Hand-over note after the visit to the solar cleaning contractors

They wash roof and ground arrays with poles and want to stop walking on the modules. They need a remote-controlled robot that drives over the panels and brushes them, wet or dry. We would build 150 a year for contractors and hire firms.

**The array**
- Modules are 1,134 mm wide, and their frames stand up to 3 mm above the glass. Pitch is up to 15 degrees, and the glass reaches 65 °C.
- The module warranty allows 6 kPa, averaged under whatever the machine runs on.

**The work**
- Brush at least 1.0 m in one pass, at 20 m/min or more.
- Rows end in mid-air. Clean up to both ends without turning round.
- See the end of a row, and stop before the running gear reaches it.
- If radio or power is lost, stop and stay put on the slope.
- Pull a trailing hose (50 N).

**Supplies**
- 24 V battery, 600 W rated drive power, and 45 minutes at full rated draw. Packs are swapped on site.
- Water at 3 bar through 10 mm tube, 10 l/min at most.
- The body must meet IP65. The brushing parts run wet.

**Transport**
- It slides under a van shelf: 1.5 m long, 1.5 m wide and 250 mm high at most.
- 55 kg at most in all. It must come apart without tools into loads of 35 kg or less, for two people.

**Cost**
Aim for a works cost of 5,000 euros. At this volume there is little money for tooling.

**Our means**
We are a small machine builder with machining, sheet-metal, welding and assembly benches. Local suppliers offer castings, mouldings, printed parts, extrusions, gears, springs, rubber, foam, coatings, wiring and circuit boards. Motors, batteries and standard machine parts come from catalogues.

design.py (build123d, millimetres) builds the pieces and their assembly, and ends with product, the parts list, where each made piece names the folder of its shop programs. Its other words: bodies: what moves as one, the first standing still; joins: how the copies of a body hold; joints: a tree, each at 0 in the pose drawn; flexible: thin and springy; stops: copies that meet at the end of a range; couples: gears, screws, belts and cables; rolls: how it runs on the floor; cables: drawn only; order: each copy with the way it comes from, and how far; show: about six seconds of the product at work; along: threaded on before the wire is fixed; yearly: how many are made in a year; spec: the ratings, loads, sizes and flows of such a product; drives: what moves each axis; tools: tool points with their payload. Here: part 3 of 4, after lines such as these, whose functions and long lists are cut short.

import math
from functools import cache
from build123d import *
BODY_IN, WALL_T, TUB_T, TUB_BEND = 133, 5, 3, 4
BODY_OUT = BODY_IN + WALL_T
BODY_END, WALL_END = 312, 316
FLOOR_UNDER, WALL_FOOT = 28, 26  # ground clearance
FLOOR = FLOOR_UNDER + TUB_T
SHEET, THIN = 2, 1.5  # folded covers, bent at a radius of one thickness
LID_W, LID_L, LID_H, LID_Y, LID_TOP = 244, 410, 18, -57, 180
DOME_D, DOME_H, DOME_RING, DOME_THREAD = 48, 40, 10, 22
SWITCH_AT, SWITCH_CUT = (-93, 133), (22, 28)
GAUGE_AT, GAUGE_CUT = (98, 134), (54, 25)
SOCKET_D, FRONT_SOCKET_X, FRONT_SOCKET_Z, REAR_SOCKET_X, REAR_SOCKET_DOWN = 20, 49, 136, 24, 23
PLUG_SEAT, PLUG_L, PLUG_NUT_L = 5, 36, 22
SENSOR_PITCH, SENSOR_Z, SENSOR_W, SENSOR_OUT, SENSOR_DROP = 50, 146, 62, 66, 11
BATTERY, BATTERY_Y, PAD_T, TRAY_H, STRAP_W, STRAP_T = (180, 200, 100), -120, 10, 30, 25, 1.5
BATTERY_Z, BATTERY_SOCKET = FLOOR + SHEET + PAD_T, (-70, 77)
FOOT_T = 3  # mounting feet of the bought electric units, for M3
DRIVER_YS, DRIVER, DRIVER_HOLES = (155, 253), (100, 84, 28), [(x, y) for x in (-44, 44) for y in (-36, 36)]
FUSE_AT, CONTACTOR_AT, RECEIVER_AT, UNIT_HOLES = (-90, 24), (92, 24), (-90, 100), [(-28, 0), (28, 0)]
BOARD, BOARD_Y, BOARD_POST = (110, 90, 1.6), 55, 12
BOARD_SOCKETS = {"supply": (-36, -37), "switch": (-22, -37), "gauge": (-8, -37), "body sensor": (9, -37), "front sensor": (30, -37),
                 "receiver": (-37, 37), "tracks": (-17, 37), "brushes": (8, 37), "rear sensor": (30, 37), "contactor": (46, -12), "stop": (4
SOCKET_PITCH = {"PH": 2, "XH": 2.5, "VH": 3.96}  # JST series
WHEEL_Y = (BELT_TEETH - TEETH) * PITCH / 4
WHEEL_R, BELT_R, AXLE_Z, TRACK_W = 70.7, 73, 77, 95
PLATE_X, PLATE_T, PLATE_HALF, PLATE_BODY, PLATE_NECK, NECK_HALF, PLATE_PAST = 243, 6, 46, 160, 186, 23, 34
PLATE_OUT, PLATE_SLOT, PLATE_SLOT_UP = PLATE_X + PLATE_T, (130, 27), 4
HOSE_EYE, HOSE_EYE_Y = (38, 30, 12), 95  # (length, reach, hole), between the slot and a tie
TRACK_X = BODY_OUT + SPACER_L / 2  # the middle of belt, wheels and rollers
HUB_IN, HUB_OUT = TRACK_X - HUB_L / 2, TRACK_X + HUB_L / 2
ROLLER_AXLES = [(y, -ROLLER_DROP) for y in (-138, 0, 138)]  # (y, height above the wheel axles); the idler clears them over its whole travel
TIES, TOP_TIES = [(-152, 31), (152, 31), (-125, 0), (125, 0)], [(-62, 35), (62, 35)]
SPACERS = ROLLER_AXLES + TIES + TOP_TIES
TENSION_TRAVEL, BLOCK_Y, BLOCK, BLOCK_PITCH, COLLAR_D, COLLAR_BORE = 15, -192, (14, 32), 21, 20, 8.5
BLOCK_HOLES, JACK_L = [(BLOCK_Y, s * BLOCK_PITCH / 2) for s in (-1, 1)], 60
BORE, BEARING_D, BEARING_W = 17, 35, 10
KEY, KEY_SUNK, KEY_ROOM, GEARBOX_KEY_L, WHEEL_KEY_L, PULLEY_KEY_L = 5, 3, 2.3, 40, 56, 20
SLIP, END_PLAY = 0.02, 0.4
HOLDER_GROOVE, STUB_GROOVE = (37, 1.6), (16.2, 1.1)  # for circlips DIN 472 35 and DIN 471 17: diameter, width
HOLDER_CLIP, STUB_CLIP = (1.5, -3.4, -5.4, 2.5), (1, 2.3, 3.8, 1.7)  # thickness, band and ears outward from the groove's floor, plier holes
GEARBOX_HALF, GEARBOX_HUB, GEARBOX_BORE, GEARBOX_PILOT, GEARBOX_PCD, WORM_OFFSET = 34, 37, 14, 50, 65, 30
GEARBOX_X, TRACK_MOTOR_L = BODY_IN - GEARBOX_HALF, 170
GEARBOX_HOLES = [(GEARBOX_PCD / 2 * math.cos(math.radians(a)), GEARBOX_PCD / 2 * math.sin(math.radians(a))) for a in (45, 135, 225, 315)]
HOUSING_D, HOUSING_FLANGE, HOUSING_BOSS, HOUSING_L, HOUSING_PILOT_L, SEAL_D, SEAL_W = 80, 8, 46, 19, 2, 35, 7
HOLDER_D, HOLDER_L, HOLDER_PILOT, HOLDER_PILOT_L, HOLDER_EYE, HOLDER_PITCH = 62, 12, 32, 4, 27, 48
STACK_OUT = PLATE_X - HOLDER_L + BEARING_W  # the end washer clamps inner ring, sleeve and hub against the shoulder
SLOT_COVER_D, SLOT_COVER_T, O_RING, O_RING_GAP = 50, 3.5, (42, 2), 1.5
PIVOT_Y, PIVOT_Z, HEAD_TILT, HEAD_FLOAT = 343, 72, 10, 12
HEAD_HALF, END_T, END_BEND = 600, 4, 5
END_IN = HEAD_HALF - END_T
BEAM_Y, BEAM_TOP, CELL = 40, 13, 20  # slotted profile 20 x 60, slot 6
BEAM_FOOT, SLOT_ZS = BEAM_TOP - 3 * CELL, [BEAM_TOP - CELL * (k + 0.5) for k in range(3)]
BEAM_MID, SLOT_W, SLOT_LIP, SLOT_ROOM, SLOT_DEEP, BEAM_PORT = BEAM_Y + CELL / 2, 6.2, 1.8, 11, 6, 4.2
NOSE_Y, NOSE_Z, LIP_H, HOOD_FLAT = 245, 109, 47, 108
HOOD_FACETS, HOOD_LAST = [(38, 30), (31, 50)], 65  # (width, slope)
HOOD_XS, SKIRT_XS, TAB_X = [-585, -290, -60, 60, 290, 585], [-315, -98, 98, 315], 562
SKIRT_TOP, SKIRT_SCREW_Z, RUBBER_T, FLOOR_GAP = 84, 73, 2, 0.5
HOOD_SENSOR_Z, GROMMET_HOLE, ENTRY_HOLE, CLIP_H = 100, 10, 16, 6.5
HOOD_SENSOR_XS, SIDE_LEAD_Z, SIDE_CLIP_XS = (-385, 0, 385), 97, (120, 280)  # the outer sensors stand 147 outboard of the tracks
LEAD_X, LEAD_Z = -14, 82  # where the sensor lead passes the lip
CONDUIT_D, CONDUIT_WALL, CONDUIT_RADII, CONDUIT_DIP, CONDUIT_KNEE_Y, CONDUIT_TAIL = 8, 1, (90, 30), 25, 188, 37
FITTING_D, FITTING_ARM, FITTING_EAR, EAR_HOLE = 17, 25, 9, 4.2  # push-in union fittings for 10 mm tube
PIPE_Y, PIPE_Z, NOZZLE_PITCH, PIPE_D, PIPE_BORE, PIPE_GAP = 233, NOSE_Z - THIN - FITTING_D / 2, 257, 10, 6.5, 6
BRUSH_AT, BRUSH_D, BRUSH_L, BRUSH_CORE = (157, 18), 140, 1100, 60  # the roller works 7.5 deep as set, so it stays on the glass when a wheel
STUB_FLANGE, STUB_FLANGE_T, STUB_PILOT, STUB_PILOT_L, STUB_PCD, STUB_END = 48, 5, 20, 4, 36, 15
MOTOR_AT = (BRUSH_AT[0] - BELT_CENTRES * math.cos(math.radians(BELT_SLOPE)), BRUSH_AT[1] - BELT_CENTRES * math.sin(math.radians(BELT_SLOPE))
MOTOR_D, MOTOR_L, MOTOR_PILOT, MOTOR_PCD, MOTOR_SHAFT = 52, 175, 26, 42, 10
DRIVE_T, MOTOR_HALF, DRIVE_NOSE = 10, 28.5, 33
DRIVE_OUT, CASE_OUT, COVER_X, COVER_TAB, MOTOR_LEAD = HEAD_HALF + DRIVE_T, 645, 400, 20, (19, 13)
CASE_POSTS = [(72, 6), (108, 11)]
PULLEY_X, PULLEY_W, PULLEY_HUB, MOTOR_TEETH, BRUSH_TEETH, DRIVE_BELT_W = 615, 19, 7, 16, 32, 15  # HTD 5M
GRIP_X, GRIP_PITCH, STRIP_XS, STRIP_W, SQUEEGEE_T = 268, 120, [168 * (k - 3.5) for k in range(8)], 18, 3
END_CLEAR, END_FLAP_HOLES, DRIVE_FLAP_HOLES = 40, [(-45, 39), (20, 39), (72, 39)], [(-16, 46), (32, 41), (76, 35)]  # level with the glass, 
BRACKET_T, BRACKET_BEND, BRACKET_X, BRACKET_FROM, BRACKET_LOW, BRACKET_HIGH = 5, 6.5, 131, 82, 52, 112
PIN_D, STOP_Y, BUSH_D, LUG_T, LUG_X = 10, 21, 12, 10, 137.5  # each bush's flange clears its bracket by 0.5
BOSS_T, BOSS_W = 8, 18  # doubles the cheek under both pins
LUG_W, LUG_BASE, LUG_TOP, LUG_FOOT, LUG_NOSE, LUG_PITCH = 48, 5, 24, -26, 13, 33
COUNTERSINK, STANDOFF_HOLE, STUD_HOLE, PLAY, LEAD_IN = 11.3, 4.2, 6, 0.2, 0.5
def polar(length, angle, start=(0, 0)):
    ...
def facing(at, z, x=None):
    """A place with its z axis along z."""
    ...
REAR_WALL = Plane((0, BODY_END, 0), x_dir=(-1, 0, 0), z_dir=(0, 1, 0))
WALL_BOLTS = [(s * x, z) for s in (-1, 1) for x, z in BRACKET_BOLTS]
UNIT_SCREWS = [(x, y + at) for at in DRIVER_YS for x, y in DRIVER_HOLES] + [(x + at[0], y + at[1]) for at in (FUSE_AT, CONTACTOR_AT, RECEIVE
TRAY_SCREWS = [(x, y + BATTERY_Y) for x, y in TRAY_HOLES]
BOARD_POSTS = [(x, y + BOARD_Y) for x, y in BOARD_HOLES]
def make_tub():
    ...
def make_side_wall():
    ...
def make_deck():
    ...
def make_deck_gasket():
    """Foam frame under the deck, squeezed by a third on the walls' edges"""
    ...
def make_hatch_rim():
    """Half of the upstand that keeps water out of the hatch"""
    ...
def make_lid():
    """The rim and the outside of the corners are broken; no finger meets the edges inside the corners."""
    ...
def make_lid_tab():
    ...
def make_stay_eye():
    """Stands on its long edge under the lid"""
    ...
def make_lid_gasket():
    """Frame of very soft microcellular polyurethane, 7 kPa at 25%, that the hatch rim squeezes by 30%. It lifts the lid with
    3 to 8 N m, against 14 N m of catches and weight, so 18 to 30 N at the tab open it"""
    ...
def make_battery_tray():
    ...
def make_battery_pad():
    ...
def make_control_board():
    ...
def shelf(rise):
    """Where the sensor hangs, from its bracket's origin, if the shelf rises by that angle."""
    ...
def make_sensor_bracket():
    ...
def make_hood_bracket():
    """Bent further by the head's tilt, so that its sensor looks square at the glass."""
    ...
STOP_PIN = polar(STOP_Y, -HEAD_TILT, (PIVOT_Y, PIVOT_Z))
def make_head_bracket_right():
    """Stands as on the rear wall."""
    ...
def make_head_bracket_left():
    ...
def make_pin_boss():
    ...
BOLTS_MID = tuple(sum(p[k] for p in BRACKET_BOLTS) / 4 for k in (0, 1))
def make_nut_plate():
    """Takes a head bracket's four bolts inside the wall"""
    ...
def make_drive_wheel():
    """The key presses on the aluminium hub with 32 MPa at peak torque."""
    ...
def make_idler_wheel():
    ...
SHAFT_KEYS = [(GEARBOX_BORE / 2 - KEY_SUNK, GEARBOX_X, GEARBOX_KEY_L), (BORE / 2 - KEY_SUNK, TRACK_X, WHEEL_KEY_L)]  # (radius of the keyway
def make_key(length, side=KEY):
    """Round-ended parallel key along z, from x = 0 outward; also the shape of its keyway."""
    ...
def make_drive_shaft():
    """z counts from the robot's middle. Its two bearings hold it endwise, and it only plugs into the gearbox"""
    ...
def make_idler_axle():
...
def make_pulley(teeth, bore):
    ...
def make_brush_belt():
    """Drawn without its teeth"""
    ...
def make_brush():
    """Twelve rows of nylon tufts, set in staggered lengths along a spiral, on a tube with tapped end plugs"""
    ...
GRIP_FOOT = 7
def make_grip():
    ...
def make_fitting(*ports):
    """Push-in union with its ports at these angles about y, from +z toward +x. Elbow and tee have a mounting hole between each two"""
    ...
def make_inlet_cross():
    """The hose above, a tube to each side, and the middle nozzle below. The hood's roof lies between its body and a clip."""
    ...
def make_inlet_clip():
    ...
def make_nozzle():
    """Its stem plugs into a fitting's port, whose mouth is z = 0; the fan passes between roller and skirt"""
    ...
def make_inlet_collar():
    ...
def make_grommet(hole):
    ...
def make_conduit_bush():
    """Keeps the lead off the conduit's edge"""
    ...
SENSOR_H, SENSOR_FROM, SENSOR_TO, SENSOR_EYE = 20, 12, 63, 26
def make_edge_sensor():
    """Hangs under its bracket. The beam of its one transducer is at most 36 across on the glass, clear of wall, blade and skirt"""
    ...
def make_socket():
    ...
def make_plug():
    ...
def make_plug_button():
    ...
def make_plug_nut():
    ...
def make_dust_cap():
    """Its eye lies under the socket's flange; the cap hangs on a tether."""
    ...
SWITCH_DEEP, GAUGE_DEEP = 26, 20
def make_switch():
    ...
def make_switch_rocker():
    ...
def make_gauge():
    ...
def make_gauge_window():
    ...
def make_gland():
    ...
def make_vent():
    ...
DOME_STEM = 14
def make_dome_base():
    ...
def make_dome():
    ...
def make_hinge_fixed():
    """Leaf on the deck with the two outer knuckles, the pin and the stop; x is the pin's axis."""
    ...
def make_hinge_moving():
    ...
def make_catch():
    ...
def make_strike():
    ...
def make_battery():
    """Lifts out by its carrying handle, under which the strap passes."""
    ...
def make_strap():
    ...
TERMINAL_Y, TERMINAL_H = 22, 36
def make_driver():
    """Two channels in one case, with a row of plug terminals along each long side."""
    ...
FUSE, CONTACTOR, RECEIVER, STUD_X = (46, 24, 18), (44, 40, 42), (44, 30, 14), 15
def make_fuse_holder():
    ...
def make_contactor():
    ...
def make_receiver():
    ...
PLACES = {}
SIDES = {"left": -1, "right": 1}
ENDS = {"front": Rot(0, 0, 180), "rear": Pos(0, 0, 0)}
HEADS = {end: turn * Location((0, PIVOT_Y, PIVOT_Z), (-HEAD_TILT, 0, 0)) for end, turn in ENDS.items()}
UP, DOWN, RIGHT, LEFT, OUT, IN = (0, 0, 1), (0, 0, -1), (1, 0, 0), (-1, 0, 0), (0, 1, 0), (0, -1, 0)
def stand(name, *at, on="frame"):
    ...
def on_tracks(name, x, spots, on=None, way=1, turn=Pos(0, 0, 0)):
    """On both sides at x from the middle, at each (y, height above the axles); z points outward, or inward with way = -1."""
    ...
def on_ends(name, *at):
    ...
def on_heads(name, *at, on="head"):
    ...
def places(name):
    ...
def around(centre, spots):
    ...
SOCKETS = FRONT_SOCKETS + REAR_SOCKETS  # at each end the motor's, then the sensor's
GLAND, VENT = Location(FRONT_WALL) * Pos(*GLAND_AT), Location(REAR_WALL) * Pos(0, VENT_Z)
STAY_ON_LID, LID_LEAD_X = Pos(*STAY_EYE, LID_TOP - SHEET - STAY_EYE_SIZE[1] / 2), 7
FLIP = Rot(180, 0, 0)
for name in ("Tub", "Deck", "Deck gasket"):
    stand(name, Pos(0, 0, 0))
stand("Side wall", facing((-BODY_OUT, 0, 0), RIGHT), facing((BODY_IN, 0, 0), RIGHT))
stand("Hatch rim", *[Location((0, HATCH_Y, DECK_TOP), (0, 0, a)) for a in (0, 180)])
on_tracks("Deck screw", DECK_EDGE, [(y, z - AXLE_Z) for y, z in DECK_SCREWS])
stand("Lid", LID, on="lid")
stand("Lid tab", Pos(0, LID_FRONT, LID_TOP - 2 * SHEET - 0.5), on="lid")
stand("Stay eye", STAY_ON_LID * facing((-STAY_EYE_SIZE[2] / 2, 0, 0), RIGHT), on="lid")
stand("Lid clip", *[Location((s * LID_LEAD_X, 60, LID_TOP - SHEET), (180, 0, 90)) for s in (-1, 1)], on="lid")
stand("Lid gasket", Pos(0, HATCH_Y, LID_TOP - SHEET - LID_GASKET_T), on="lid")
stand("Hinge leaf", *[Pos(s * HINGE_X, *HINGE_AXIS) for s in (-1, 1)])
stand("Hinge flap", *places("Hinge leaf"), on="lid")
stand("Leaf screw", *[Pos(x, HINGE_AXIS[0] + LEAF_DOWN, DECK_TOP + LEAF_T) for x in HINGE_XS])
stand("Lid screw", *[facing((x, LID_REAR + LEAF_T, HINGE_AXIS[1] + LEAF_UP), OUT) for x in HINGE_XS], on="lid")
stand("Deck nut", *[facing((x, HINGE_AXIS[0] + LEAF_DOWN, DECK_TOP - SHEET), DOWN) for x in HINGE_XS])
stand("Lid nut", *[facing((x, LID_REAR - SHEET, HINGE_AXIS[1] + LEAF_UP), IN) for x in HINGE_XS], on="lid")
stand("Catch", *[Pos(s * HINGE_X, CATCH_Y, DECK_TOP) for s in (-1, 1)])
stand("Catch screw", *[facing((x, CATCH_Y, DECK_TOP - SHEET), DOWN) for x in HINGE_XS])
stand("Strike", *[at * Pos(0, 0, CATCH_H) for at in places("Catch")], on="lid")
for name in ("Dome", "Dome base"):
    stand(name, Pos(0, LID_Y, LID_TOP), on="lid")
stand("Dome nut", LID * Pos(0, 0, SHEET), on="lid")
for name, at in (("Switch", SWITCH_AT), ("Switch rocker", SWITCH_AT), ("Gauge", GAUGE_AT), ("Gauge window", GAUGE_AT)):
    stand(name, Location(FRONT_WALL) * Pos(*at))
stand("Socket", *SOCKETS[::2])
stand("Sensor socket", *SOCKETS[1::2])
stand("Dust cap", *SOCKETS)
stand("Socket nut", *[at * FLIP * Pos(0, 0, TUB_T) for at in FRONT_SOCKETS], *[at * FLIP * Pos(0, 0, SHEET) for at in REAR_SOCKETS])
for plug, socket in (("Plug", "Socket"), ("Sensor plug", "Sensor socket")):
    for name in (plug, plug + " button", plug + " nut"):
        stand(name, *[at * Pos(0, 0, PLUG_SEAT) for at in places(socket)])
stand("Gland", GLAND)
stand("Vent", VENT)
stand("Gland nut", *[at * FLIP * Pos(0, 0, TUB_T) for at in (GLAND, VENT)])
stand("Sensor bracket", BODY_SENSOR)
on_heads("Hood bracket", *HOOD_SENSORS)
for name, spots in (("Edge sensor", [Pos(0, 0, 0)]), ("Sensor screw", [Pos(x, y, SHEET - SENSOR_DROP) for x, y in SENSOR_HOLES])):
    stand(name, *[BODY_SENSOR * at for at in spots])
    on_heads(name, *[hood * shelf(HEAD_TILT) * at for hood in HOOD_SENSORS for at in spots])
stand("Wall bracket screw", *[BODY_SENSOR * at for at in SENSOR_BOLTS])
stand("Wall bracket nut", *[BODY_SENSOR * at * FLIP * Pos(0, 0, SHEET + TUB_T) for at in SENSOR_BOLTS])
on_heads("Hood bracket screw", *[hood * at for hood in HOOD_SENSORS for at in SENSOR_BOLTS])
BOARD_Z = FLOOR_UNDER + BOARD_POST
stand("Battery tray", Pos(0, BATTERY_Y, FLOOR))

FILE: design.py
stand("Tray screw", *[Pos(x, y, FLOOR + SHEET) for x, y in TRAY_SCREWS])
stand("Battery pad", *[Pos(0, y, FLOOR + SHEET) for x, y in TRAY_SCREWS if x > 0])
stand("Battery", Pos(0, BATTERY_Y, BATTERY_Z))
stand("Battery strap", Pos(0, BATTERY_Y, 0))
stand("Motor driver", *[Pos(0, y, FLOOR) for y in DRIVER_YS])
for name, at in (("Fuse holder", FUSE_AT), ("Contactor", CONTACTOR_AT), ("Receiver", RECEIVER_AT)):
    stand(name, Pos(*at, FLOOR))
stand("Floor screw", *[Pos(x, y, FLOOR + FOOT_T) for x, y in UNIT_SCREWS])
stand("Control board", Pos(0, BOARD_Y, BOARD_Z))
stand("Board standoff", *[Pos(x, y, FLOOR_UNDER) for x, y in BOARD_POSTS])
stand("Board screw", *[Pos(x, y, BOARD_Z + BOARD[2]) for x, y in BOARD_POSTS])

# Tracks
DRIVE, IDLER = [(WHEEL_Y, 0)], [(-WHEEL_Y, 0)]
for side, s in SIDES.items():
    gearbox = facing((s * GEARBOX_X, WHEEL_Y, AXLE_Z), RIGHT)
    stand("Track gearmotor", gearbox)
    stand("Track gearmotor output", gearbox, on=f"{side} drive")
    stand("Side plate", facing((s * (PLATE_X + PLATE_T / 2) - PLATE_T / 2, 0, AXLE_Z), RIGHT))
    for name, (floor, x, _) in zip(("Gearbox key", "Wheel key"), SHAFT_KEYS):
        stand(name, facing((s * x, WHEEL_Y + floor, AXLE_Z), (s, 0, 0)), on=f"{side} drive")
    for k, (y, z) in enumerate(ROLLER_AXLES):
        stand("Support roller", facing((s * TRACK_X, y, AXLE_Z + z), (s, 0, 0)), on=f"{side} roller {k + 1}")
on_tracks("Bearing housing", BODY_OUT, DRIVE)
on_tracks("Housing screw", BODY_OUT + HOUSING_FLANGE, around(DRIVE[0], GEARBOX_HOLES))
on_tracks("Lip seal", BODY_OUT + HOUSING_L - 1, DRIVE, way=1, turn=Pos(0, 0, -SEAL_W))
on_tracks("Bearing holder", PLATE_X, DRIVE)
on_tracks("Holder screw", PLATE_OUT, around(DRIVE[0], HOLDER_HOLES))
for name, x in (("Housing bearing", BODY_OUT), ("Plate bearing", PLATE_X - HOLDER_L)):
    on_tracks(name, x, DRIVE)
    on_tracks(name + " inner ring", x, DRIVE, "drive")
on_tracks("Drive shaft", 0, DRIVE, "drive")
on_tracks("Drive wheel", TRACK_X, DRIVE, "drive")
on_tracks("Wheel sleeve", HUB_OUT, DRIVE, "drive")
on_tracks("Shaft end washer", STACK_OUT, DRIVE, "drive")
on_tracks("Shaft end screw", STACK_OUT + 2, DRIVE, "drive")
on_tracks("Idler axle", 0, IDLER)
on_tracks("Idler wheel", TRACK_X, IDLER, "idler", turn=Rot(0, 0, 180))
for name, x, way in (("Inboard idler bearing", HUB_IN + BEARING_W, -1), ("Outboard idler bearing", HUB_OUT - BEARING_W, 1)):
    on_tracks(name, x, IDLER, "idler", way)
    on_tracks(name + " inner ring", x, IDLER, way=way)
on_tracks("Idler tube", HUB_IN + BEARING_W, IDLER)
on_tracks("Idler sleeve", HUB_OUT, IDLER)
for name, off in (("Slot cover", 0), ("Slot O-ring", O_RING_GAP / 2), ("Axle washer", BLOCK[0]), ("Inner axle screw", BLOCK[0] + 1)):
    on_tracks(name, BODY_IN - off, IDLER, way=-1)
on_tracks("Axle collar", PLATE_OUT, IDLER)
on_tracks("Outer axle screw", PLATE_OUT + BLOCK[0], IDLER)
# A jack at each end of the idler axle: equal turns keep it square, and a quarter turn is 0.1 degree. The inner one is reached through the hatch
for face, way in ((PLATE_OUT, 1), (BODY_IN, -1)):
    on_tracks("Tension block", face, [(BLOCK_Y, 0)], way=way)
    on_tracks("Block screw", face + way * BLOCK[0], BLOCK_HOLES, way=way)
    on_tracks("Jack screw", face + way * BLOCK[0] / 2, [(COLLAR_D / 2 - WHEEL_Y + JACK_L, 0)], turn=Rot(0, 90, 0))
    on_tracks("Jack nut", face + way * BLOCK[0] / 2, [(BLOCK_Y + BLOCK[0] / 2, 0)], turn=Rot(0, 90, 0) * Rot(0, 0, 90))
on_tracks("Spacer", BODY_OUT, SPACERS)
on_tracks("Spacer stud", BODY_IN, SPACERS)
on_tracks("Hose eye", PLATE_OUT, [(HOSE_EYE_Y, 0)])
on_tracks("Plate screw", PLATE_OUT, ROLLER_AXLES + TIES)
on_tracks("Plate cap screw", PLATE_OUT, TOP_TIES)
for name in ("Track belt", "Track tread"):
    on_tracks(name, TRACK_X, [(0, 0)])

# Head mounts
PIN_SPOTS = [(s, at) for s in (-1, 1) for at in ((PIVOT_Y, PIVOT_Z), STOP_PIN)]
BOSS_X = BRACKET_X - BRACKET_T - BOSS_T
PINS = [facing((s * BOSS_X, *at), (-s, 0, 0), DOWN) for s, at in PIN_SPOTS]
on_ends("Head bracket right", Pos(0, 0, 0))
on_ends("Head bracket left", Pos(0, 0, 0))
on_ends("Pin boss", *[Location((0, PIVOT_Y, PIVOT_Z), (-HEAD_TILT, 0, 0)) * facing((s * BOSS_X, STOP_Y / 2, 0), (s, 0, 0)) for s in (-1, 1)])
on_ends("Nut plate", *[Location(REAR_WALL) * Pos(s * BOLTS_MID[0], BOLTS_MID[1]) * FLIP * Pos(0, 0, TUB_T) for s in (-1, 1)])
on_ends("Bracket bolt", *[Location(REAR_WALL) * Pos(x, z, BRACKET_T) for x, z in WALL_BOLTS])
on_ends("Clevis pin", *PINS)
on_ends("Pin clip", *[pin * Pos(0, 0, -PIN_HOLE_AT) for pin in PINS])

# Heads
DEPTH_SCREW_L = 25
HOOD_SLOTS = [Pos(x, BEAM_MID, BEAM_TOP) for x in HOOD_XS]
on_beam = lambda spots: [facing((x, BEAM_Y, z), IN) for x, z in spots]
LUG_SLOTS = on_beam([(s * LUG_X + x, z) for s in (-1, 1) for x, z in LUG_BOLTS])
GRIP_SLOTS = on_beam([(s * GRIP_X + k * GRIP_PITCH / 2, SLOT_ZS[0]) for s in (-1, 1) for k in (-1, 1)])
STRIP_SLOTS = on_beam([(x, SLOT_ZS[2]) for x in STRIP_XS])
COVER_SLOTS = on_beam([(COVER_X - COVER_TAB / 2 - 1, z) for z in SLOT_ZS[:2]])
on_heads("Beam", Pos(0, BEAM_MID, SLOT_ZS[1]))
on_heads("Slot nut", *HOOD_SLOTS, *LUG_SLOTS, *GRIP_SLOTS, *STRIP_SLOTS, *COVER_SLOTS)
for name, slots, grip in (("Hood screw", HOOD_SLOTS, THIN), ("Lug screw", LUG_SLOTS, LUG_BASE), ("Grip screw", GRIP_SLOTS, GRIP_FOOT), ("Strip screw", STRIP_SLOTS, SQUEEGEE_T + SHEET), ("Cover tab screw", COVER_SLOTS, THIN)):
    on_heads(name, *[at * Pos(0, 0, grip) for at in slots])
for name in ("Hood", "Drive end plate", "Idle end plate", "Motor cover", "Squeegee", "Skirt"):
    on_heads(name, Pos(0, 0, 0))
on_heads("Lug", *[Pos(s * LUG_X, 0, 0) for s in (-1, 1)])
on_heads("Pivot bush", *[facing((s * (LUG_X - LUG_T / 2), 0, 0), (-s, 0, 0)) for s in (-1, 1)])
on_heads("Depth screw", *[Pos(s * LUG_X, STOP_Y, PIN_D / 2 - 0.02 + DEPTH_SCREW_L) for s in (-1, 1)])
on_heads("Depth nut", *[Location((s * LUG_X, STOP_Y, LUG_TOP), (0, 0, 90)) for s in (-1, 1)])
on_heads("Grip", *on_beam([(s * GRIP_X, SLOT_ZS[0]) for s in (-1, 1)]))
on_heads("Squeegee strip", facing((0, BEAM_Y - SQUEEGEE_T, SLOT_ZS[2]), IN))
on_heads("Idle end screw", *[facing((-HEAD_HALF, BEAM_MID, z), LEFT) for z in SLOT_ZS])
on_heads("Drive end screw", facing((HEAD_HALF, BEAM_MID, SLOT_ZS[2]), RIGHT))
on_heads("Drive plate", facing((HEAD_HALF, 0, 0), RIGHT))
on_heads("Motor screw", *[facing((DRIVE_OUT - HEAD_SLOT[1], *at), RIGHT) for at in MOTOR_SCREWS])
for name, group in (("Drive plate screw", "beam"), ("Drive holder screw", "holder")):
    on_heads(name, *[facing((DRIVE_OUT, *at), RIGHT) for at in DRIVE_SUNK[group]])
on_heads("Idle holder screw", *[facing((-HEAD_HALF, *at), LEFT) for at in around(BRUSH_AT, HOLDER_HOLES)])
for name, s in (("Idle", -1), ("Drive", 1)):
    axis = facing((0, *BRUSH_AT), (s, 0, 0))
    on_heads(name + " holder", axis * Pos(0, 0, END_IN))
    on_heads(name + " end bearing", axis * Pos(0, 0, END_IN - HOLDER_L))
    on_heads(name + " end bearing inner ring", axis * Pos(0, 0, END_IN - HOLDER_L), on="brush")
    on_heads(name + " stub", axis * Pos(0, 0, BRUSH_L / 2), on="brush")
    on_heads("Stub screw", *[axis * Pos(x, y, BRUSH_L / 2 + STUB_FLANGE_T) for x, y in STUB_HOLES], on="brush")
on_heads("Holder circlip", facing((END_IN - HOLDER_L, *BRUSH_AT), LEFT))
on_heads("Stub circlip", facing((END_IN - HOLDER_L + BEARING_W, *BRUSH_AT), RIGHT), on="brush")
on_heads("Brush roller", facing((0, *BRUSH_AT), RIGHT), on="brush")
on_heads("Brush gearmotor", facing((HEAD_HALF, *MOTOR_AT), RIGHT))
on_heads("Brush gearmotor shaft", facing((HEAD_HALF, *MOTOR_AT), RIGHT), on="brush motor")
for name, at, shaft, body in (("Motor pulley", MOTOR_AT, MOTOR_SHAFT, "brush motor"), ("Brush pulley", BRUSH_AT, STUB_END, "brush")):
    on_heads(name, facing((PULLEY_X, *at), RIGHT), on=body)
    on_heads("Set screw", facing((PULLEY_X + PULLEY_W + PULLEY_HUB / 2, at[0], at[1] + shaft / 2 + 5 - SLIP / 2), UP), on=body)
on_heads("Pulley key", facing((PULLEY_KEY_X, BRUSH_AT[0] + STUB_KEY[0], BRUSH_AT[1]), RIGHT), on="brush")
on_heads("Brush belt", facing((PULLEY_X + PULLEY_W / 2, 0, 0), RIGHT))
on_heads("Case back", facing((DRIVE_OUT, 0, 0), RIGHT))
on_heads("Case post", *[facing((DRIVE_OUT + THIN, *at), RIGHT) for at in CASE_POSTS])
on_heads("Belt case", facing((CASE_OUT, 0, 0), LEFT))
on_heads("Case screw", *[facing((CASE_OUT, *at), RIGHT) for at in CASE_POSTS])
on_heads("Cover screw", *[facing((HEAD_HALF + DRIVE_T / 2, *at), (0, *way)) * Pos(0, 0, THIN) for at, way in COVER_HOLES])
on_heads("Cover grommet", facing((COVER_X, *MOTOR_LEAD), LEFT))
on_heads("Entry grommet", LEAD_HOLE)
on_heads("Conduit", Pos(LEAD_X, 0, 0))
on_heads("Conduit bush", *[facing((LEAD_X, *CONDUIT_LINE[k]), (0, *polar(1, way))) for k, way in ((0, 180 + HOOD_LAST), (-1, -CONDUIT_DIP))])
on_heads("Hood grommet", Location(LIP) * Pos(*LIP_LEAD))
on_heads("Hood clip", *[Pos(x, BEAM_MID, BEAM_TOP + THIN) for x in (120, 240)], *[facing((s * x, NOSE_Y, SIDE_LEAD_Z), OUT) for s in (-1, 1) for x in SIDE_CLIP_XS])
on_heads("Skirt screw", *[Location(LIP) * Pos(x, SKIRT_SCREW_Z, RUBBER_T) for x in SKIRT_XS])
on_heads("Tab screw", *[Location(LIP) * Pos(s * TAB_X, SKIRT_SCREW_Z, RUBBER_T) for s in (-1, 1)])
on_heads("Clinch nut", *[facing((x, NOSE_Y - THIN, z), IN) for x, z in LIP_NUTS])
on_heads("End flap", LEVEL)
on_heads("Drive flap", LEVEL)
on_heads("End flap screw", *[LEVEL * facing((-HEAD_HALF - RUBBER_T, *at), LEFT) for at in END_FLAP_HOLES])
on_heads("Drive flap screw", *[LEVEL * facing((HEAD_HALF + RUBBER_T, *at), RIGHT) for at in DRIVE_FLAP_HOLES])
PIPE = Pos(0, PIPE_Y, PIPE_Z)
on_heads("Inlet cross", PIPE)
on_heads("Inlet clip", Pos(0, PIPE_Y, NOSE_Z))
on_heads("Inlet collar", PIPE * Pos(0, 0, FITTING_ARM))
on_heads("Spray tube", *[PIPE * facing((k * NOZZLE_PITCH, 0, 0), (math.copysign(1, k), 0, 0)) for k in (-1.5, -0.5, 0.5, 1.5)])
on_heads("Nozzle tee", *[PIPE * Pos(s * NOZZLE_PITCH, 0, 0) for s in (-1, 1)])
on_heads("Nozzle elbow", PIPE * Pos(-2 * NOZZLE_PITCH, 0, 0), PIPE * Pos(2 * NOZZLE_PITCH, 0, 0) * Rot(0, 0, 180))
on_heads("Nozzle", *[PIPE * Pos(k * NOZZLE_PITCH, 0, -FITTING_ARM) for k in range(-2, 3)])
on_heads("Nozzle screw", *[facing((x, NOSE_Y, z), OUT) for x, z in EAR_SPOTS])
on_heads("Nozzle nut", *[facing((x, PIPE_Y - FITTING_D / 2, z), IN) for x, z in EAR_SPOTS])


if __name__ == "__main__":
    assembly = Compound(children=[
        *[at * make_tub() for at in places("Tub")],  # Tub
        *[at * make_side_wall() for at in places("Side wall")],  # Side wall
        *[at * make_deck() for at in places("Deck")],  # Deck
        *[at * make_deck_gasket() for at in places("Deck gasket")],  # Deck gasket
        *[at * make_hatch_rim() for at in places("Hatch rim")],  # Hatch rim
        *[at * make_button_screw(4, 8) for at in places("Deck screw")],  # Deck screw
        *[at * make_lid() for at in places("Lid")],  # Lid
        *[at * make_lid_tab() for at in places("Lid tab")],  # Lid tab
        *[at * make_stay_eye() for at in places("Stay eye")],  # Stay eye
        *[at * make_lid_gasket() for at in places("Lid gasket")],  # Lid gasket
        *[at * make_lead_clip() for at in places("Lid clip")],  # Lid clip
        *[at * make_lead_clip() for at in places("Hood clip")],  # Hood clip
        *[at * make_clinch_nut(3) for at in places("Deck nut")],  # Deck nut
        *[at * make_clinch_nut(3) for at in places("Lid nut")],  # Lid nut
        *[at * make_hinge_fixed() for at in places("Hinge leaf")],  # Hinge leaf
        *[at * make_hinge_moving() for at in places("Hinge flap")],  # Hinge flap
        *[at * make_button_screw(3, 5) for at in places("Leaf screw")],  # Leaf screw
        *[at * make_button_screw(3, 5) for at in places("Lid screw")],  # Lid screw
        *[at * make_catch() for at in places("Catch")],  # Catch
        *[at * make_button_screw(3, 8) for at in places("Catch screw")],  # Catch screw
        *[at * make_strike() for at in places("Strike")],  # Strike
        *[at * make_dome_base() for at in places("Dome base")],  # Dome base
        *[at * make_dome() for at in places("Dome")],  # Dome
        *[at * make_nut(DOME_THREAD, 27, 4) for at in places("Dome nut")],  # Dome nut
        *[at * make_switch() for at in places("Switch")],  # Switch
        *[at * make_switch_rocker() for at in places("Switch rocker")],  # Switch rocker
        *[at * make_gauge() for at in places("Gauge")],  # Gauge
        *[at * make_gauge_window() for at in places("Gauge window")],  # Gauge window
        *[at * make_socket() for at in places("Socket")],  # Socket
        *[at * make_socket() for at in places("Sensor socket")],  # Sensor socket
        *[at * make_nut(SOCKET_D, 23, 3) for at in places("Socket nut")],  # Socket nut
        *[at * make_dust_cap() for at in places("Dust cap")],  # Dust cap
        *[at * make_plug() for at in places("Plug")],  # Plug
        *[at * make_plug_button() for at in places("Plug button")],  # Plug button
        *[at * make_plug_nut() for at in places("Plug nut")],  # Plug nut
        *[at * make_plug() for at in places("Sensor plug")],  # Sensor plug
        *[at * make_plug_button() for at in places("Sensor plug button")],  # Sensor plug button
        *[at * make_plug_nut() for at in places("Sensor plug nut")],  # Sensor plug nut
        *[at * make_gland() for at in places("Gland")],  # Gland
        *[at * make_vent() for at in places("Vent")],  # Vent
        *[at * make_nut(12, 17, 4) for at in places("Gland nut")],  # Gland nut
        *[at * make_sensor_bracket() for at in places("Sensor bracket")],  # Sensor bracket

        *[at * make_hood_bracket() for at in places("Hood bracket")],  # Hood bracket
        *[at * make_edge_sensor() for at in places("Edge sensor")],  # Edge sensor
        *[at * make_button_screw(3, 8) for at in places("Sensor screw")],  # Sensor screw
        *[at * make_button_screw(4, 6) for at in places("Hood bracket screw")],  # Hood bracket screw
        *[at * make_button_screw(4, 10) for at in places("Wall bracket screw")],  # Wall bracket screw
        *[at * make_nut(4, 7, 3.2) for at in places("Wall bracket nut")],  # Wall bracket nut
        *[at * make_battery_tray() for at in places("Battery tray")],  # Battery tray
        *[at * make_button_screw(3, 5) for at in places("Tray screw")],  # Tray screw
        *[at * make_battery_pad() for at in places("Battery pad")],  # Battery pad
        *[at * make_battery() for at in places("Battery")],  # Battery
        *[at * make_strap() for at in places("Battery strap")],  # Battery strap
        *[at * make_driver() for at in places("Motor driver")],  # Motor driver
        *[at * make_fuse_holder() for at in places("Fuse holder")],  # Fuse holder
        *[at * make_contactor() for at in places("Contactor")],  # Contactor
        *[at * make_receiver() for at in places("Receiver")],  # Receiver
        *[at * make_button_screw(3, 6) for at in places("Floor screw")],  # Floor screw
        *[at * make_control_board() for at in places("Control board")],  # Control board
        *[at * make_ring(3, STANDOFF_HOLE, BOARD_POST) for at in places("Board standoff")],  # Board standoff
        *[at * make_button_screw(3, 8) for at in places("Board screw")],  # Board screw
        *[at * make_track_gearmotor() for at in places("Track gearmotor")],  # Track gearmotor
        *[at * make_track_gearmotor_output() for at in places("Track gearmotor output")],  # Track gearmotor output
        *[at * make_bearing_housing() for at in places("Bearing housing")],  # Bearing housing
        *[at * make_cap_screw(6, 25) for at in places("Housing screw")],  # Housing screw
        *[at * make_bearing() for at in places("Housing bearing")],  # Housing bearing
        *[at * make_inner_ring() for at in places("Housing bearing inner ring")],  # Housing bearing inner ring
        *[at * make_lip_seal() for at in places("Lip seal")],  # Lip seal
        *[at * make_drive_shaft() for at in places("Drive shaft")],  # Drive shaft
        *[at * make_key(GEARBOX_KEY_L) for at in places("Gearbox key")],  # Gearbox key
        *[at * make_key(WHEEL_KEY_L) for at in places("Wheel key")],  # Wheel key
        *[at * make_key(PULLEY_KEY_L) for at in places("Pulley key")],  # Pulley key
        *[at * make_drive_wheel() for at in places("Drive wheel")],  # Drive wheel
        *[at * make_wheel_sleeve() for at in places("Wheel sleeve")],  # Wheel sleeve
        *[at * make_ring(6.6, 22, 2) for at in places("Shaft end washer")],  # Shaft end washer
        *[at * make_button_screw(6, 12) for at in places("Shaft end screw")],  # Shaft end screw
        *[at * make_bearing_holder() for at in places("Bearing holder")],  # Bearing holder
        *[at * make_button_screw(5, 16) for at in places("Holder screw")],  # Holder screw
        *[at * make_bearing() for at in places("Plate bearing")],  # Plate bearing
        *[at * make_inner_ring() for at in places("Plate bearing inner ring")],  # Plate bearing inner ring
        *[at * make_idler_axle() for at in places("Idler axle")],  # Idler axle
        *[at * make_idler_wheel() for at in places("Idler wheel")],  # Idler wheel
        *[at * make_bearing() for at in places("Inboard idler bearing")],  # Inboard idler bearing
        *[at * make_inner_ring() for at in places("Inboard idler bearing inner ring")],  # Inboard idler bearing inner ring
        *[at * make_bearing() for at in places("Outboard idler bearing")],  # Outboard idler bearing
        *[at * make_inner_ring() for at in places("Outboard idler bearing inner ring")],  # Outboard idler bearing inner ring
        *[at * make_idler_tube() for at in places("Idler tube")],  # Idler tube
        *[at * make_idler_sleeve() for at in places("Idler sleeve")],  # Idler sleeve
        *[at * make_slot_cover() for at in places("Slot cover")],  # Slot cover
        *[at * make_o_ring() for at in places("Slot O-ring")],  # Slot O-ring
        *[at * make_ring(8.7, 14, 1) for at in places("Axle washer")],  # Axle washer
        *[at * make_cap_screw(8, 35) for at in places("Inner axle screw")],  # Inner axle screw
        *[at * make_axle_collar() for at in places("Axle collar")],  # Axle collar
        *[at * make_cap_screw(8, 35) for at in places("Outer axle screw")],  # Outer axle screw
        *[at * make_tension_block() for at in places("Tension block")],  # Tension block
        *[at * make_cap_screw(4, 20) for at in places("Block screw")],  # Block screw
        *[at * make_cap_screw(6, JACK_L) for at in places("Jack screw")],  # Jack screw
        *[at * make_nut(6, 10, 5.2) for at in places("Jack nut")],  # Jack nut
        *[at * make_spacer() for at in places("Spacer")],  # Spacer
        *[at * make_stud() for at in places("Spacer stud")],  # Spacer stud
        *[at * make_support_roller() for at in places("Support roller")],  # Support roller
        *[at * make_side_plate() for at in places("Side plate")],  # Side plate
        *[at * make_hose_eye() for at in places("Hose eye")],  # Hose eye
        *[at * make_button_screw(6, 16) for at in places("Plate screw")],  # Plate screw
        *[at * make_cap_screw(6, 16) for at in places("Plate cap screw")],  # Plate cap screw
        *[at * make_track_belt() for at in places("Track belt")],  # Track belt
        *[at * make_track_tread() for at in places("Track tread")],  # Track tread
        *[at * make_head_bracket_right() for at in places("Head bracket right")],  # Head bracket right
        *[at * make_head_bracket_left() for at in places("Head bracket left")],  # Head bracket left
        *[at * make_pin_boss() for at in places("Pin boss")],  # Pin boss
        *[at * make_nut_plate() for at in places("Nut plate")],  # Nut plate
        *[at * make_button_screw(6, 16) for at in places("Bracket bolt")],  # Bracket bolt
        *[at * make_clevis_pin() for at in places("Clevis pin")],  # Clevis pin
        *[at * make_pin_clip() for at in places("Pin clip")],  # Pin clip
        *[at * make_lug() for at in places("Lug")],  # Lug
        *[at * make_button_screw(5, 10) for at in places("Lug screw")],  # Lug screw
        *[at * make_bush() for at in places("Pivot bush")],  # Pivot bush
        *[at * make_cap_screw(5, 25) for at in places("Depth screw")],  # Depth screw
        *[at * make_nut(5, 8, 4.7) for at in places("Depth nut")],  # Depth nut
        *[at * make_beam() for at in places("Beam")],  # Beam
        *[at * make_slot_nut() for at in places("Slot nut")],  # Slot nut
        *[at * make_grip() for at in places("Grip")],  # Grip
        *[at * make_cap_screw(5, 12) for at in places("Grip screw")],  # Grip screw
        *[at * make_squeegee() for at in places("Squeegee")],  # Squeegee
        *[at * make_squeegee_strip() for at in places("Squeegee strip")],  # Squeegee strip
        *[at * make_button_screw(5, 10) for at in places("Strip screw")],  # Strip screw
        *[at * make_idle_end_plate() for at in places("Idle end plate")],  # Idle end plate
        *[at * make_button_screw(5, 16) for at in places("Idle end screw")],  # Idle end screw
        *[at * make_bearing_holder() for at in places("Idle holder")],  # Idle holder
        *[at * make_button_screw(5, 16) for at in places("Idle holder screw")],  # Idle holder screw
        *[at * make_bearing() for at in places("Idle end bearing")],  # Idle end bearing
        *[at * make_inner_ring() for at in places("Idle end bearing inner ring")],  # Idle end bearing inner ring
        *[at * make_drive_end_plate() for at in places("Drive end plate")],  # Drive end plate
        *[at * make_button_screw(5, 16) for at in places("Drive end screw")],  # Drive end screw
        *[at * make_drive_holder() for at in places("Drive holder")],  # Drive holder
        *[at * make_sunk_screw(25) for at in places("Drive holder screw")],  # Drive holder screw
        *[at * make_bearing() for at in places("Drive end bearing")],  # Drive end bearing
        *[at * make_inner_ring() for at in places("Drive end bearing inner ring")],  # Drive end bearing inner ring
        *[at * make_circlip(HOLDER_GROOVE, HOLDER_CLIP) for at in places("Holder circlip")],  # Holder circlip
        *[at * make_circlip(STUB_GROOVE, STUB_CLIP) for at in places("Stub circlip")],  # Stub circlip
        *[at * make_drive_plate() for at in places("Drive plate")],  # Drive plate
        *[at * make_sunk_screw(25) for at in places("Drive plate screw")],  # Drive plate screw
        *[at * make_brush() for at in places("Brush roller")],  # Brush roller
        *[at * make_idle_stub() for at in places("Idle stub")],  # Idle stub
        *[at * make_drive_stub() for at in places("Drive stub")],  # Drive stub
        *[at * make_hex_screw(16) for at in places("Stub screw")],  # Stub screw
        *[at * make_brush_gearmotor() for at in places("Brush gearmotor")],  # Brush gearmotor
        *[at * make_brush_gearmotor_shaft() for at in places("Brush gearmotor shaft")],  # Brush gearmotor shaft
        *[at * make_button_screw(5, 16) for at in places("Motor screw")],  # Motor screw
        *[at * make_pulley(MOTOR_TEETH, MOTOR_SHAFT) for at in places("Motor pulley")],  # Motor pulley
        *[at * make_pulley(BRUSH_TEETH, STUB_END) for at in places("Brush pulley")],  # Brush pulley
        *[at * make_set_screw() for at in places("Set screw")],  # Set screw
        *[at * make_brush_belt() for at in places("Brush belt")],  # Brush belt
        *[at * make_case_back() for at in places("Case back")],  # Case back
        *[at * make_case_post() for at in places("Case post")],  # Case post
        *[at * make_belt_case() for at in places("Belt case")],  # Belt case
        *[at * make_button_screw(4, 8) for at in places("Case screw")],  # Case screw
        *[at * make_motor_cover() for at in places("Motor cover")],  # Motor cover
        *[at * make_button_screw(4, 8) for at in places("Cover screw")],  # Cover screw
        *[at * make_button_screw(5, 6) for at in places("Cover tab screw")],  # Cover tab screw
        *[at * make_grommet(GROMMET_HOLE) for at in places("Cover grommet")],  # Cover grommet
        *[at * make_grommet(GROMMET_HOLE) for at in places("Hood grommet")],  # Hood grommet
        *[at * make_grommet(ENTRY_HOLE) for at in places("Entry grommet")],  # Entry grommet
        *[at * make_hood() for at in places("Hood")],  # Hood
        *[at * make_conduit() for at in places("Conduit")],  # Conduit
        *[at * make_conduit_bush() for at in places("Conduit bush")],  # Conduit bush
        *[at * make_button_screw(5, 6) for at in places("Hood screw")],  # Hood screw
        *[at * make_clinch_nut(4) for at in places("Clinch nut")],  # Clinch nut
        *[at * make_skirt() for at in places("Skirt")],  # Skirt
        *[at * make_button_screw(4, 8) for at in places("Skirt screw")],  # Skirt screw
        *[at * make_button_screw(4, 8) for at in places("Tab screw")],  # Tab screw
        *[at * make_end_flap() for at in places("End flap")],  # End flap
        *[at * make_button_screw(4, 6) for at in places("End flap screw")],  # End flap screw
        *[at * make_drive_flap() for at in places("Drive flap")],  # Drive flap
        *[at * make_button_screw(4, 6) for at in places("Drive flap screw")],  # Drive flap screw
        *[at * make_inlet_cross() for at in places("Inlet cross")],  # Inlet cross
        *[at * make_inlet_clip() for at in places("Inlet clip")],  # Inlet clip
        *[at * make_inlet_collar() for at in places("Inlet collar")],  # Inlet collar
        *[at * make_spray_tube() for at in places("Spray tube")],  # Spray tube
        *[at * make_fitting(90, 180, 270) for at in places("Nozzle tee")],  # Nozzle tee
        *[at * make_fitting(90, 180) for at in places("Nozzle elbow")],  # Nozzle elbow
        *[at * make_nozzle() for at in places("Nozzle")],  # Nozzle
        *[at * make_button_screw(4, 25) for at in places("Nozzle screw")],  # Nozzle screw
        *[at * make_nut(4, 7, 3.2) for at in places("Nozzle nut")],  # Nozzle nut
    ])


# ---------------------------------------------------------------- the product
def copies(name, on=""):
    return [f"{name}-{k + 1}" for k, (body, _) in enumerate(PLACES[name]) if body.startswith(on)]


def copy(name, on):
    return copies(name, on)[0]


def joined(name, other, how):
    """Each copy of the one with the copy of the other that stands nearest to it on the same body."""
    nearest = lambda body, at: min((k for k, (on, _) in enumerate(PLACES[other]) if on == body), key=lambda k: ((PLACES[other][k][1] * Pos(0, 0, 1)).position - at.position).length)
    return [[f"{name}-{k + 1}", f"{other}-{nearest(body, at) + 1}", how] for k, (body, at) in enumerate(PLACES[name])]


def fittings(end):
    """The fittings of a head's spray line, from its idle end to its drive end."""
    elbows, tees = copies("Nozzle elbow", end), copies("Nozzle tee", end)
    return [elbows[0], tees[0], copy("Inlet cross", end), tees[1], elbows[1]]


def numbers(vector):
    return [round(v, 4) + 0.0 for v in vector]


def way_of(at, way):
    return numbers((at * Pos(*way)).position - at.position)


def put(names, way=UP, travel=40, on="", only=None, **more):
    """Steps that bring the copies in along a way that is given in the piece's own frame; "a + b" go in together."""
    first, *rest = names.split(" + ")
    steps = {}
    for k, (body, at) in enumerate(PLACES[first]):
        if body.startswith(on) and (only is None or k in only):
            steps.setdefault(tuple(way_of(at, way)), []).extend(f"{name}-{k + 1}" for name in (first, *rest))
    return [{"put": group, "from": list(toward), "travel": travel, **more} for toward, group in steps.items()]


def laid(name, how, on=""):
    return [{"put": [one], "in_place": how} for one in copies(name, on)]


def aside(name, steps, way, travel):
    return [{"group": name, "steps": steps}, {"put": ["@" + name], "from": list(way), "travel": travel}]


def wall_steps(k, side):
    studs = range(k * len(SPACERS), (k + 1) * len(SPACERS))
    return aside(side + " wall", [*put("Side wall", only=[k]), *put("Spacer stud", DOWN, only=studs)], (SIDES[side], 0, 0), 40)


def drive_unit_steps(k, side):
    s, one = SIDES[side], dict(only=[k])
    shaft = [*put("Bearing housing", **one), *put("Housing bearing + Housing bearing inner ring", **one), *put("Lip seal", **one), *put("Drive shaft", travel=120, **one), *put("Gearbox key", RIGHT, **one), *put("Wheel key", RIGHT, **one)]
    return [{"put": [f"Track gearmotor-{k + 1}", f"Track gearmotor output-{k + 1}"], "path": [[-12 * s, 0, 0], [0, 0, 140]]}, *aside(side + " drive shaft", shaft, (s, 0, 0), 200)]


def track_steps(k, side):
    """The belt's rib lies in the grooves, so belt, wheels and rollers slide on and off together."""
    one = dict(only=[k])
    steps = [*put("Idler wheel", **one), *put("Inboard idler bearing + Inboard idler bearing inner ring", **one), *put("Idler tube", travel=80, **one),
             *put("Outboard idler bearing + Outboard idler bearing inner ring", **one), *put("Support roller", on=side, travel=120), *put("Drive wheel", travel=120, **one),
             {"put": [f"Track belt-{k + 1}", f"Track tread-{k + 1}"], "in_place": "wound"}]
    return aside(side + " track", steps, (SIDES[side], 0, 0), 130)


def jack_steps(k):
    return [*put("Tension block", only=[k]), *put("Block screw", only=[2 * k, 2 * k + 1]), *put("Jack nut", only=[k]), *put("Jack screw", travel=JACK_L, only=[k])]


def side_plate_steps(k, side):
    one, two = dict(only=[k]), dict(only=[2 * k, 2 * k + 1])
    steps = [*put("Side plate", **one), *put("Hose eye", **one), *put("Bearing holder", DOWN, **one), *put("Holder screw", **two), *put("Plate bearing + Plate bearing inner ring", DOWN, **one), *jack_steps(k)]
    return aside(side + " side plate", steps, (SIDES[side], 0, 0), 60)


def bracket_steps(k):
    name, end = ("Head bracket left", "Head bracket right")[k % 2], list(ENDS)[k // 2]
    return aside(f"{end} {name.lower()}", [*put(name, only=[k // 2]), *put("Pin boss", DOWN, only=[k])], way_of(ENDS[end], OUT), 40)


def head_steps(k, end):
    here, head = dict(on=end), HEADS[end]
    each = lambda names, *way, **more: put(names, *way, **here, **more)
    nuts = sorted(range(len(PLACES["Slot nut"])), key=lambda n: (head.inverse() * PLACES["Slot nut"][n][1]).position.X)
    holder = [*each("Drive holder"), *each("Drive end bearing + Drive end bearing inner ring", DOWN), *each("Holder circlip", travel=10)]
    roller = [*each("Brush roller"), *each("Idle stub"), *each("Drive stub"), *each("Stub screw"), *aside(end + " drive bearing", holder, way_of(head, RIGHT), 80), *each("Stub circlip", travel=60)]
    idle_end = [*each("Idle end plate"), *each("Idle holder", DOWN), *each("Idle holder screw"), *each("Idle end bearing + Idle end bearing inner ring", DOWN)]
    drive_end = [*each("Drive plate"), *each("Brush gearmotor + Brush gearmotor shaft", DOWN, 60), *each("Motor screw")]
    tubes = lambda *which: put("Spray tube", only=[4 * k + n for n in which])
    spray = [*each("Inlet cross + Inlet collar"), *tubes(1, 2), *put("Nozzle tee", LEFT, only=[2 * k]), *put("Nozzle tee", RIGHT, only=[2 * k + 1]), *tubes(0, 3),
             *each("Nozzle elbow", LEFT), *each("Nozzle", DOWN)]
    bushes = [{"put": [f"Conduit bush-{n + 1}"], "path": [way_of(places("Conduit bush")[n], (0, 0, 7)), way_of(head, (0, 10, -150))]} for n in (2 * k, 2 * k + 1)]
    hood = [*each("Hood"), *each("Conduit", DOWN, 120), *bushes, *each("Clinch nut", travel=20), *each("Entry grommet"), *each("Hood grommet"), *each("Hood clip", travel=15),
            *aside(end + " spray line", spray, way_of(head, DOWN), 120), *each("Inlet clip"), *each("Nozzle screw"), *each("Nozzle nut", travel=20)]
    belt = [*each("Motor pulley"), *each("Brush pulley"), *laid("Brush belt", "wound", end)]
    cover = [*each("Motor cover"), *each("Cover grommet")]
    steps = [*each("Beam"), {"put": [f"Slot nut-{n + 1}" for n in nuts if PLACES["Slot nut"][n][0].startswith(end)], "from": way_of(head, RIGHT), "travel": 2 * HEAD_HALF + 20},
             *each("Lug", IN), *each("Lug screw"), *each("Pivot bush", travel=20), *each("Depth nut"), *each("Depth screw"), *each("Grip"), *each("Grip screw"),
             *each("Squeegee", IN), *each("Squeegee strip"), *each("Strip screw"),
             *aside(end + " idle end", idle_end, way_of(head, LEFT), 60), *each("Idle end screw"), *aside(end + " roller", roller, way_of(head, RIGHT), 2 * HEAD_HALF + 60),
             *each("Drive end plate", RIGHT, 80), *each("Drive end screw"), *each("Drive flap", RIGHT, 60), *each("Drive flap screw"),
             *aside(end + " drive end", drive_end, way_of(head, RIGHT), 240), *each("Drive plate screw"), *each("Drive holder screw"),
             *each("Case back", travel=50), *each("Case post"), *each("Pulley key", RIGHT, 15), *aside(end + " belt and pulleys", belt, way_of(head, RIGHT), 50), *each("Set screw", travel=20),
             *each("Belt case", DOWN, 50), *each("Case screw"), *aside(end + " motor cover", cover, way_of(head, IN), 80), *each("Cover screw"), *each("Cover tab screw"),
             *aside(end + " hood", hood, way_of(head, UP), 150), *each("Hood screw"), *each("Skirt", OUT), *each("Skirt screw"), *each("Tab screw"), *each("End flap", LEFT), *each("End flap screw"),
             *each("Hood bracket", OUT), {"put": copies("Hood bracket screw", end), "path": [way_of(head, (0, 8, 0)), way_of(head, (0, 0, 30))]}, *each("Edge sensor", DOWN), *each("Sensor screw")]
    return aside(end + " head", steps, way_of(ENDS[end], OUT), 120)


FRONT_PAIR, REAR_PAIR, FIXED = dict(only=[0, 1]), dict(only=[2, 3]), dict(on="frame")
DECK_STEPS = [*put("Deck"), *put("Hatch rim", only=[0]), *put("Hatch rim", only=[1]), *put("Deck nut"), *put("Deck gasket", DOWN), *put("Catch"), *put("Catch screw"), *put("Dust cap", **REAR_PAIR), *put("Socket + Sensor socket", only=[1]), *put("Socket nut", **REAR_PAIR)]
LID_STEPS = [*put("Lid"), *put("Lid tab", IN), *put("Stay eye", IN), *put("Lid nut", travel=8), *put("Lid gasket", DOWN), *put("Lid clip"), *put("Strike", DOWN), *put("Dome base + Dome"), *put("Dome nut"), *put("Hinge flap + Hinge leaf", OUT), *put("Lid screw")]
ORDER = [{"put": ["Tub-1"]}, *put("Board standoff"), *[step for k, side in enumerate(SIDES) for step in wall_steps(k, side)], *put("Spacer"),
         *put("Nut plate", travel=20), *[step for k in range(4) for step in bracket_steps(k)], *put("Bracket bolt"),
         *put("Gland"), *put("Vent"), *put("Gland nut", travel=20), *put("Switch + Switch rocker"), *put("Gauge + Gauge window"), *put("Dust cap", **FRONT_PAIR), *put("Socket + Sensor socket", only=[0]), *put("Socket nut", **FRONT_PAIR),
         *put("Sensor bracket", OUT, **FIXED), *put("Wall bracket screw"), *put("Wall bracket nut", travel=20), *put("Edge sensor", OUT, 70, **FIXED), *put("Sensor screw", **FIXED),
         *put("Idler axle"), *put("Slot O-ring"), *put("Slot cover"), *put("Axle washer", travel=20), *put("Inner axle screw"), *jack_steps(2), *jack_steps(3),
         *put("Motor driver", travel=130), *put("Fuse holder", travel=130), *put("Contactor", travel=130), *put("Receiver", travel=130), *put("Floor screw", travel=130),
         *put("Control board", travel=130), *put("Board screw", travel=130), *put("Battery tray", travel=130), *put("Tray screw", travel=130), *put("Battery pad", travel=130),
         *[step for k, side in enumerate(SIDES) for step in drive_unit_steps(k, side)], *put("Housing screw"),
         *aside("deck", DECK_STEPS, UP, 60), *put("Deck screw", travel=20),
         *[step for k, side in enumerate(SIDES) for step in track_steps(k, side)], *put("Wheel sleeve"), *put("Idler sleeve"),
         *[step for k, side in enumerate(SIDES) for step in side_plate_steps(k, side)], *put("Plate screw"), *put("Plate cap screw"), *put("Shaft end washer"), *put("Shaft end screw"),
         *put("Axle collar"), *put("Outer axle screw", travel=50),
         *[step for k, end in enumerate(ENDS) for step in head_steps(k, end)], *put("Clevis pin", travel=35), *put("Pin clip", LEFT, 25),
         *put("Plug + Plug button + Plug nut", travel=15), *put("Sensor plug + Sensor plug button + Sensor plug nut", travel=15),
         *put("Battery", travel=150), *laid("Battery strap", "tied"), *aside("lid", LID_STEPS, UP, 60), *put("Leaf screw")]


def cable(d, finish, *corners, radii=None):
    """A cable from corner to corner, each (body, point) or a point on the frame; it bends at 3.3 diameters, or at the radius given for a corner."""
    corners = [c if isinstance(c[0], str) else ("frame", c) for c in corners]
    points = [Vector(*p) for _, p in corners]
    ways = [(b - a).normalized() for a, b in zip(points, points[1:])]
    through = [[corners[0][0], numbers(points[0]), numbers(ways[0])]]
    for k, ((body, _), point, a, b) in enumerate(zip(corners[1:], points[1:], ways, ways[1:]), 1):
        reach = max((radii or {}).get(k, 3.3 * d) * math.tan(math.radians(a.get_angle(b)) / 2), d)
        through += [[body, numbers(point - a * reach), numbers(a)], [body, numbers(point + b * reach), numbers(b)]]
    return {"d": d, "finish": finish + " rubber", "through": through + [[corners[-1][0], numbers(points[-1]), numbers(ways[-1])]]}


def along(at, *distances):
    return [tuple((at * Pos(0, 0, z)).position) for z in distances]


def head_leads(k, end):
    """The head's motor lead and sensor lead, from their plugs, which are wired on after the leads are drawn in."""
    head, tip = HEADS[end], PLUG_SEAT + PLUG_L + PLUG_NUT_L
    on = lambda *point: (end + " head", tuple((head * Pos(*point)).position))
    motor_plug, sensor_plug = SOCKETS[2 * k:2 * k + 2]
    motor_loop = along(motor_plug, tip, tip + 38) + [(36, 425, 205)] if k else along(motor_plug, tip, tip + 23)
    sensor_loop = along(sensor_plug, tip, tip + 20) + [(-12, 398, 192)] if k else along(sensor_plug, tip, tip + 20)
    gutter = (BEAM_MID, BEAM_TOP + THIN + CLIP_H)
    # The outer sensors' leads run along the lip, from the sides of the middle sensor
    port = tuple((Pos(0, NOSE_Y, HOOD_SENSOR_Z) * shelf(HEAD_TILT) * Pos(0, (SENSOR_FROM + SENSOR_TO) / 2, -SENSOR_DROP - SENSOR_H / 2)).position)[1:]
    lip, far = (NOSE_Y + CLIP_H, SIDE_LEAD_Z), HOOD_SENSOR_XS[-1]
    to_side = [(19.5, port), (50, port), (82, lip), (far - 82, lip), (far - 50, port), (far - 19.5, port)]
    through_hood = [polar(32, HOOD_LAST + 120, LEAD_TURN), LEAD_TURN, *CONDUIT_LINE[1:3], up_to(LEAD_Z, -CONDUIT_DIP, CONDUIT_KNEE), (NOSE_Y + SENSOR_FROM + 1.5, LEAD_Z)]
    return [cable(6.5, "black", *motor_loop, on(56, *gutter), on(335, *gutter), on(372, *MOTOR_LEAD), on(HEAD_HALF - MOTOR_L, *MOTOR_LEAD)),
            cable(4, "black", *sensor_loop, *[on(LEAD_X, *p) for p in through_hood], radii=dict(enumerate(CONDUIT_RADII, len(sensor_loop) + 2))),
            *[cable(4, "black", *[on(s * x, *p) for x, p in to_side]) for s in (-1, 1)]]


def rise(at, *heights):
    return [(*at, z) for z in heights]


def from_board(socket, height, pin=0):
    x, y = BOARD_SOCKETS[socket]
    return rise((x + pin, y + BOARD_Y), BOARD_Z + BOARD[2] + 7, height)


def to_driver(k, row, x, height):
    return rise((x, DRIVER_YS[k] + row * TERMINAL_Y), height, FLOOR + TERMINAL_H)


def to_stud(at, size, side, height):
    return rise((at[0] + side * STUD_X, at[1]), height, FLOOR + size[2] + 4)


PACK = (BATTERY_SOCKET[0], BATTERY_Y + BATTERY[1] / 2 + 22, BATTERY_Z + BATTERY_SOCKET[1])

MOTOR_END = (WHEEL_Y - TRACK_MOTOR_L, AXLE_Z + WORM_OFFSET)
LOOP_Z, CLIPPED_Z = 152, LID_TOP - SHEET - CLIP_H
UNDER_LID = lambda x: [("lid", (x, y, z)) for y, z in ((110, CLIPPED_Z), (0, CLIPPED_Z), (-25, LOOP_Z), (LID_Y, LOOP_Z), (LID_Y, LID_TOP - DOME_STEM))]
STAY_KNOT = tuple(STAY_ON_LID.position)

# Rails: 24 V from the pack through the 40 A fuse and the contactor to both drivers, 32 A rated; 24 V through the 3 A fuse to the board;
# 5 V, 0.5 A from the board's converter.
# Track motors, 8 A rated and 16 A peak, with their brakes and Hall sensors: the rear driver, one 7 mm cable each.
# Brush motors, 8 A rated and 16 A peak, with their Hall sensors: the front driver, through the motor socket and plug at each end.
# Edge sensors: 5 V and RS-485 from the board. A hood's three share one lead, through the sensor socket and plug at each end, and the
# outer two are wired to it at the middle one; a silent sensor stops the drives. Receiver, gauge and dome: the board.
# Motor and sensor plugs are keyed differently, so neither enters the other's socket.
# On the board each lead has its own series or pin count; only the three sensor leads, which have one pin-out, share a plug.
# Each driver gives the board its two tacho signals and a fault line; a fault or a stalled axis stops all four drives.
# The main switch feeds the board and the contactor's coil. The coil's current also passes the receiver's stop relay, which opens at the
# remote's stop button or a lost radio link whatever the controller does, and a transistor that a watchdog turns off if the controller hangs.
# Each of them drops the contactor, which cuts all four drives and lets the brakes close.
CABLES = [
    cable(5, "red", (PACK[0] - 5, *PACK[1:]), *to_stud(FUSE_AT, FUSE, 1, PACK[2])),
    cable(5, "red", *to_stud(FUSE_AT, FUSE, -1, 144)[::-1], *to_stud(CONTACTOR_AT, CONTACTOR, -1, 144)),
    cable(5, "red", *to_stud(CONTACTOR_AT, CONTACTOR, 1, 126)[::-1], (30, 55, 126), *to_driver(0, -1, 30, 126)),
    cable(5, "black", (PACK[0] + 5, *PACK[1:]), (PACK[0] + 5, 36, PACK[2]), (-30, 66, PACK[2]), *to_driver(0, -1, -30, PACK[2])),
    *[cable(5, colour, *to_driver(0, -1, x, 98)[::-1], *to_driver(1, -1, x, 98)) for colour, x in (("red", 22), ("black", -22))],
    *[cable(7, "black", (s * GEARBOX_X, *MOTOR_END), (s * GEARBOX_X, 47, MOTOR_END[1]), (s * 38, 47, MOTOR_END[1]), (s * 38, 190, MOTOR_END[1]), *to_driver(1, 1, s * 32, MOTOR_END[1])) for s in (-1, 1)],
    cable(6.5, "black", *to_driver(0, 1, -10, 135)[::-1], (-10, 55, 135), (-112, 3, 135), (-112, -235, 135), *along(SOCKETS[0], -50, -16)),
    cable(6.5, "black", *to_driver(0, 1, 10, 104)[::-1], *along(SOCKETS[2], -50, -16)),
    cable(2, "red", *from_board("supply", 70, -SOCKET_PITCH["VH"] / 2), (-56, 6, 70), (FUSE_AT[0], 6, 70), *to_stud(FUSE_AT, FUSE, 0, 70)),
    cable(2, "black", *from_board("supply", 78, SOCKET_PITCH["VH"] / 2), *to_driver(0, -1, -14, 78)),
    cable(4, "grey", *from_board("switch", 95), (-106, -6, 95), (-106, -230, 110), (SWITCH_AT[0], -262, SWITCH_AT[1]), (SWITCH_AT[0], SWITCH_DEEP - BODY_END, SWITCH_AT[1])),
    cable(4, "grey", *from_board("gauge", 88), (106, -8, 88), (106, -230, 110), (GAUGE_AT[0], -268, GAUGE_AT[1]), (GAUGE_AT[0], GAUGE_DEEP - BODY_END, GAUGE_AT[1])),
    cable(4, "black", *from_board("body sensor", 96), (112, -6, 96), (112, -240, 96), *along(GLAND, -45, SENSOR_TO - 9), (-12, 9 - BODY_END - SENSOR_TO, SENSOR_Z - SENSOR_DROP - SENSOR_H)),
    cable(4, "black", *from_board("front sensor", 104), (118, -4, 104), (118, -235, 124), *along(SOCKETS[1], -50, -16)),
    cable(4, "black", *from_board("rear sensor", 90), (0, 112, 90), (0, 215, 90), *along(SOCKETS[3], -55, -16)),
    cable(3, "grey", *from_board("receiver", 68), *rise((RECEIVER_AT[0] + 12, RECEIVER_AT[1]), 68, FLOOR + RECEIVER[2])),
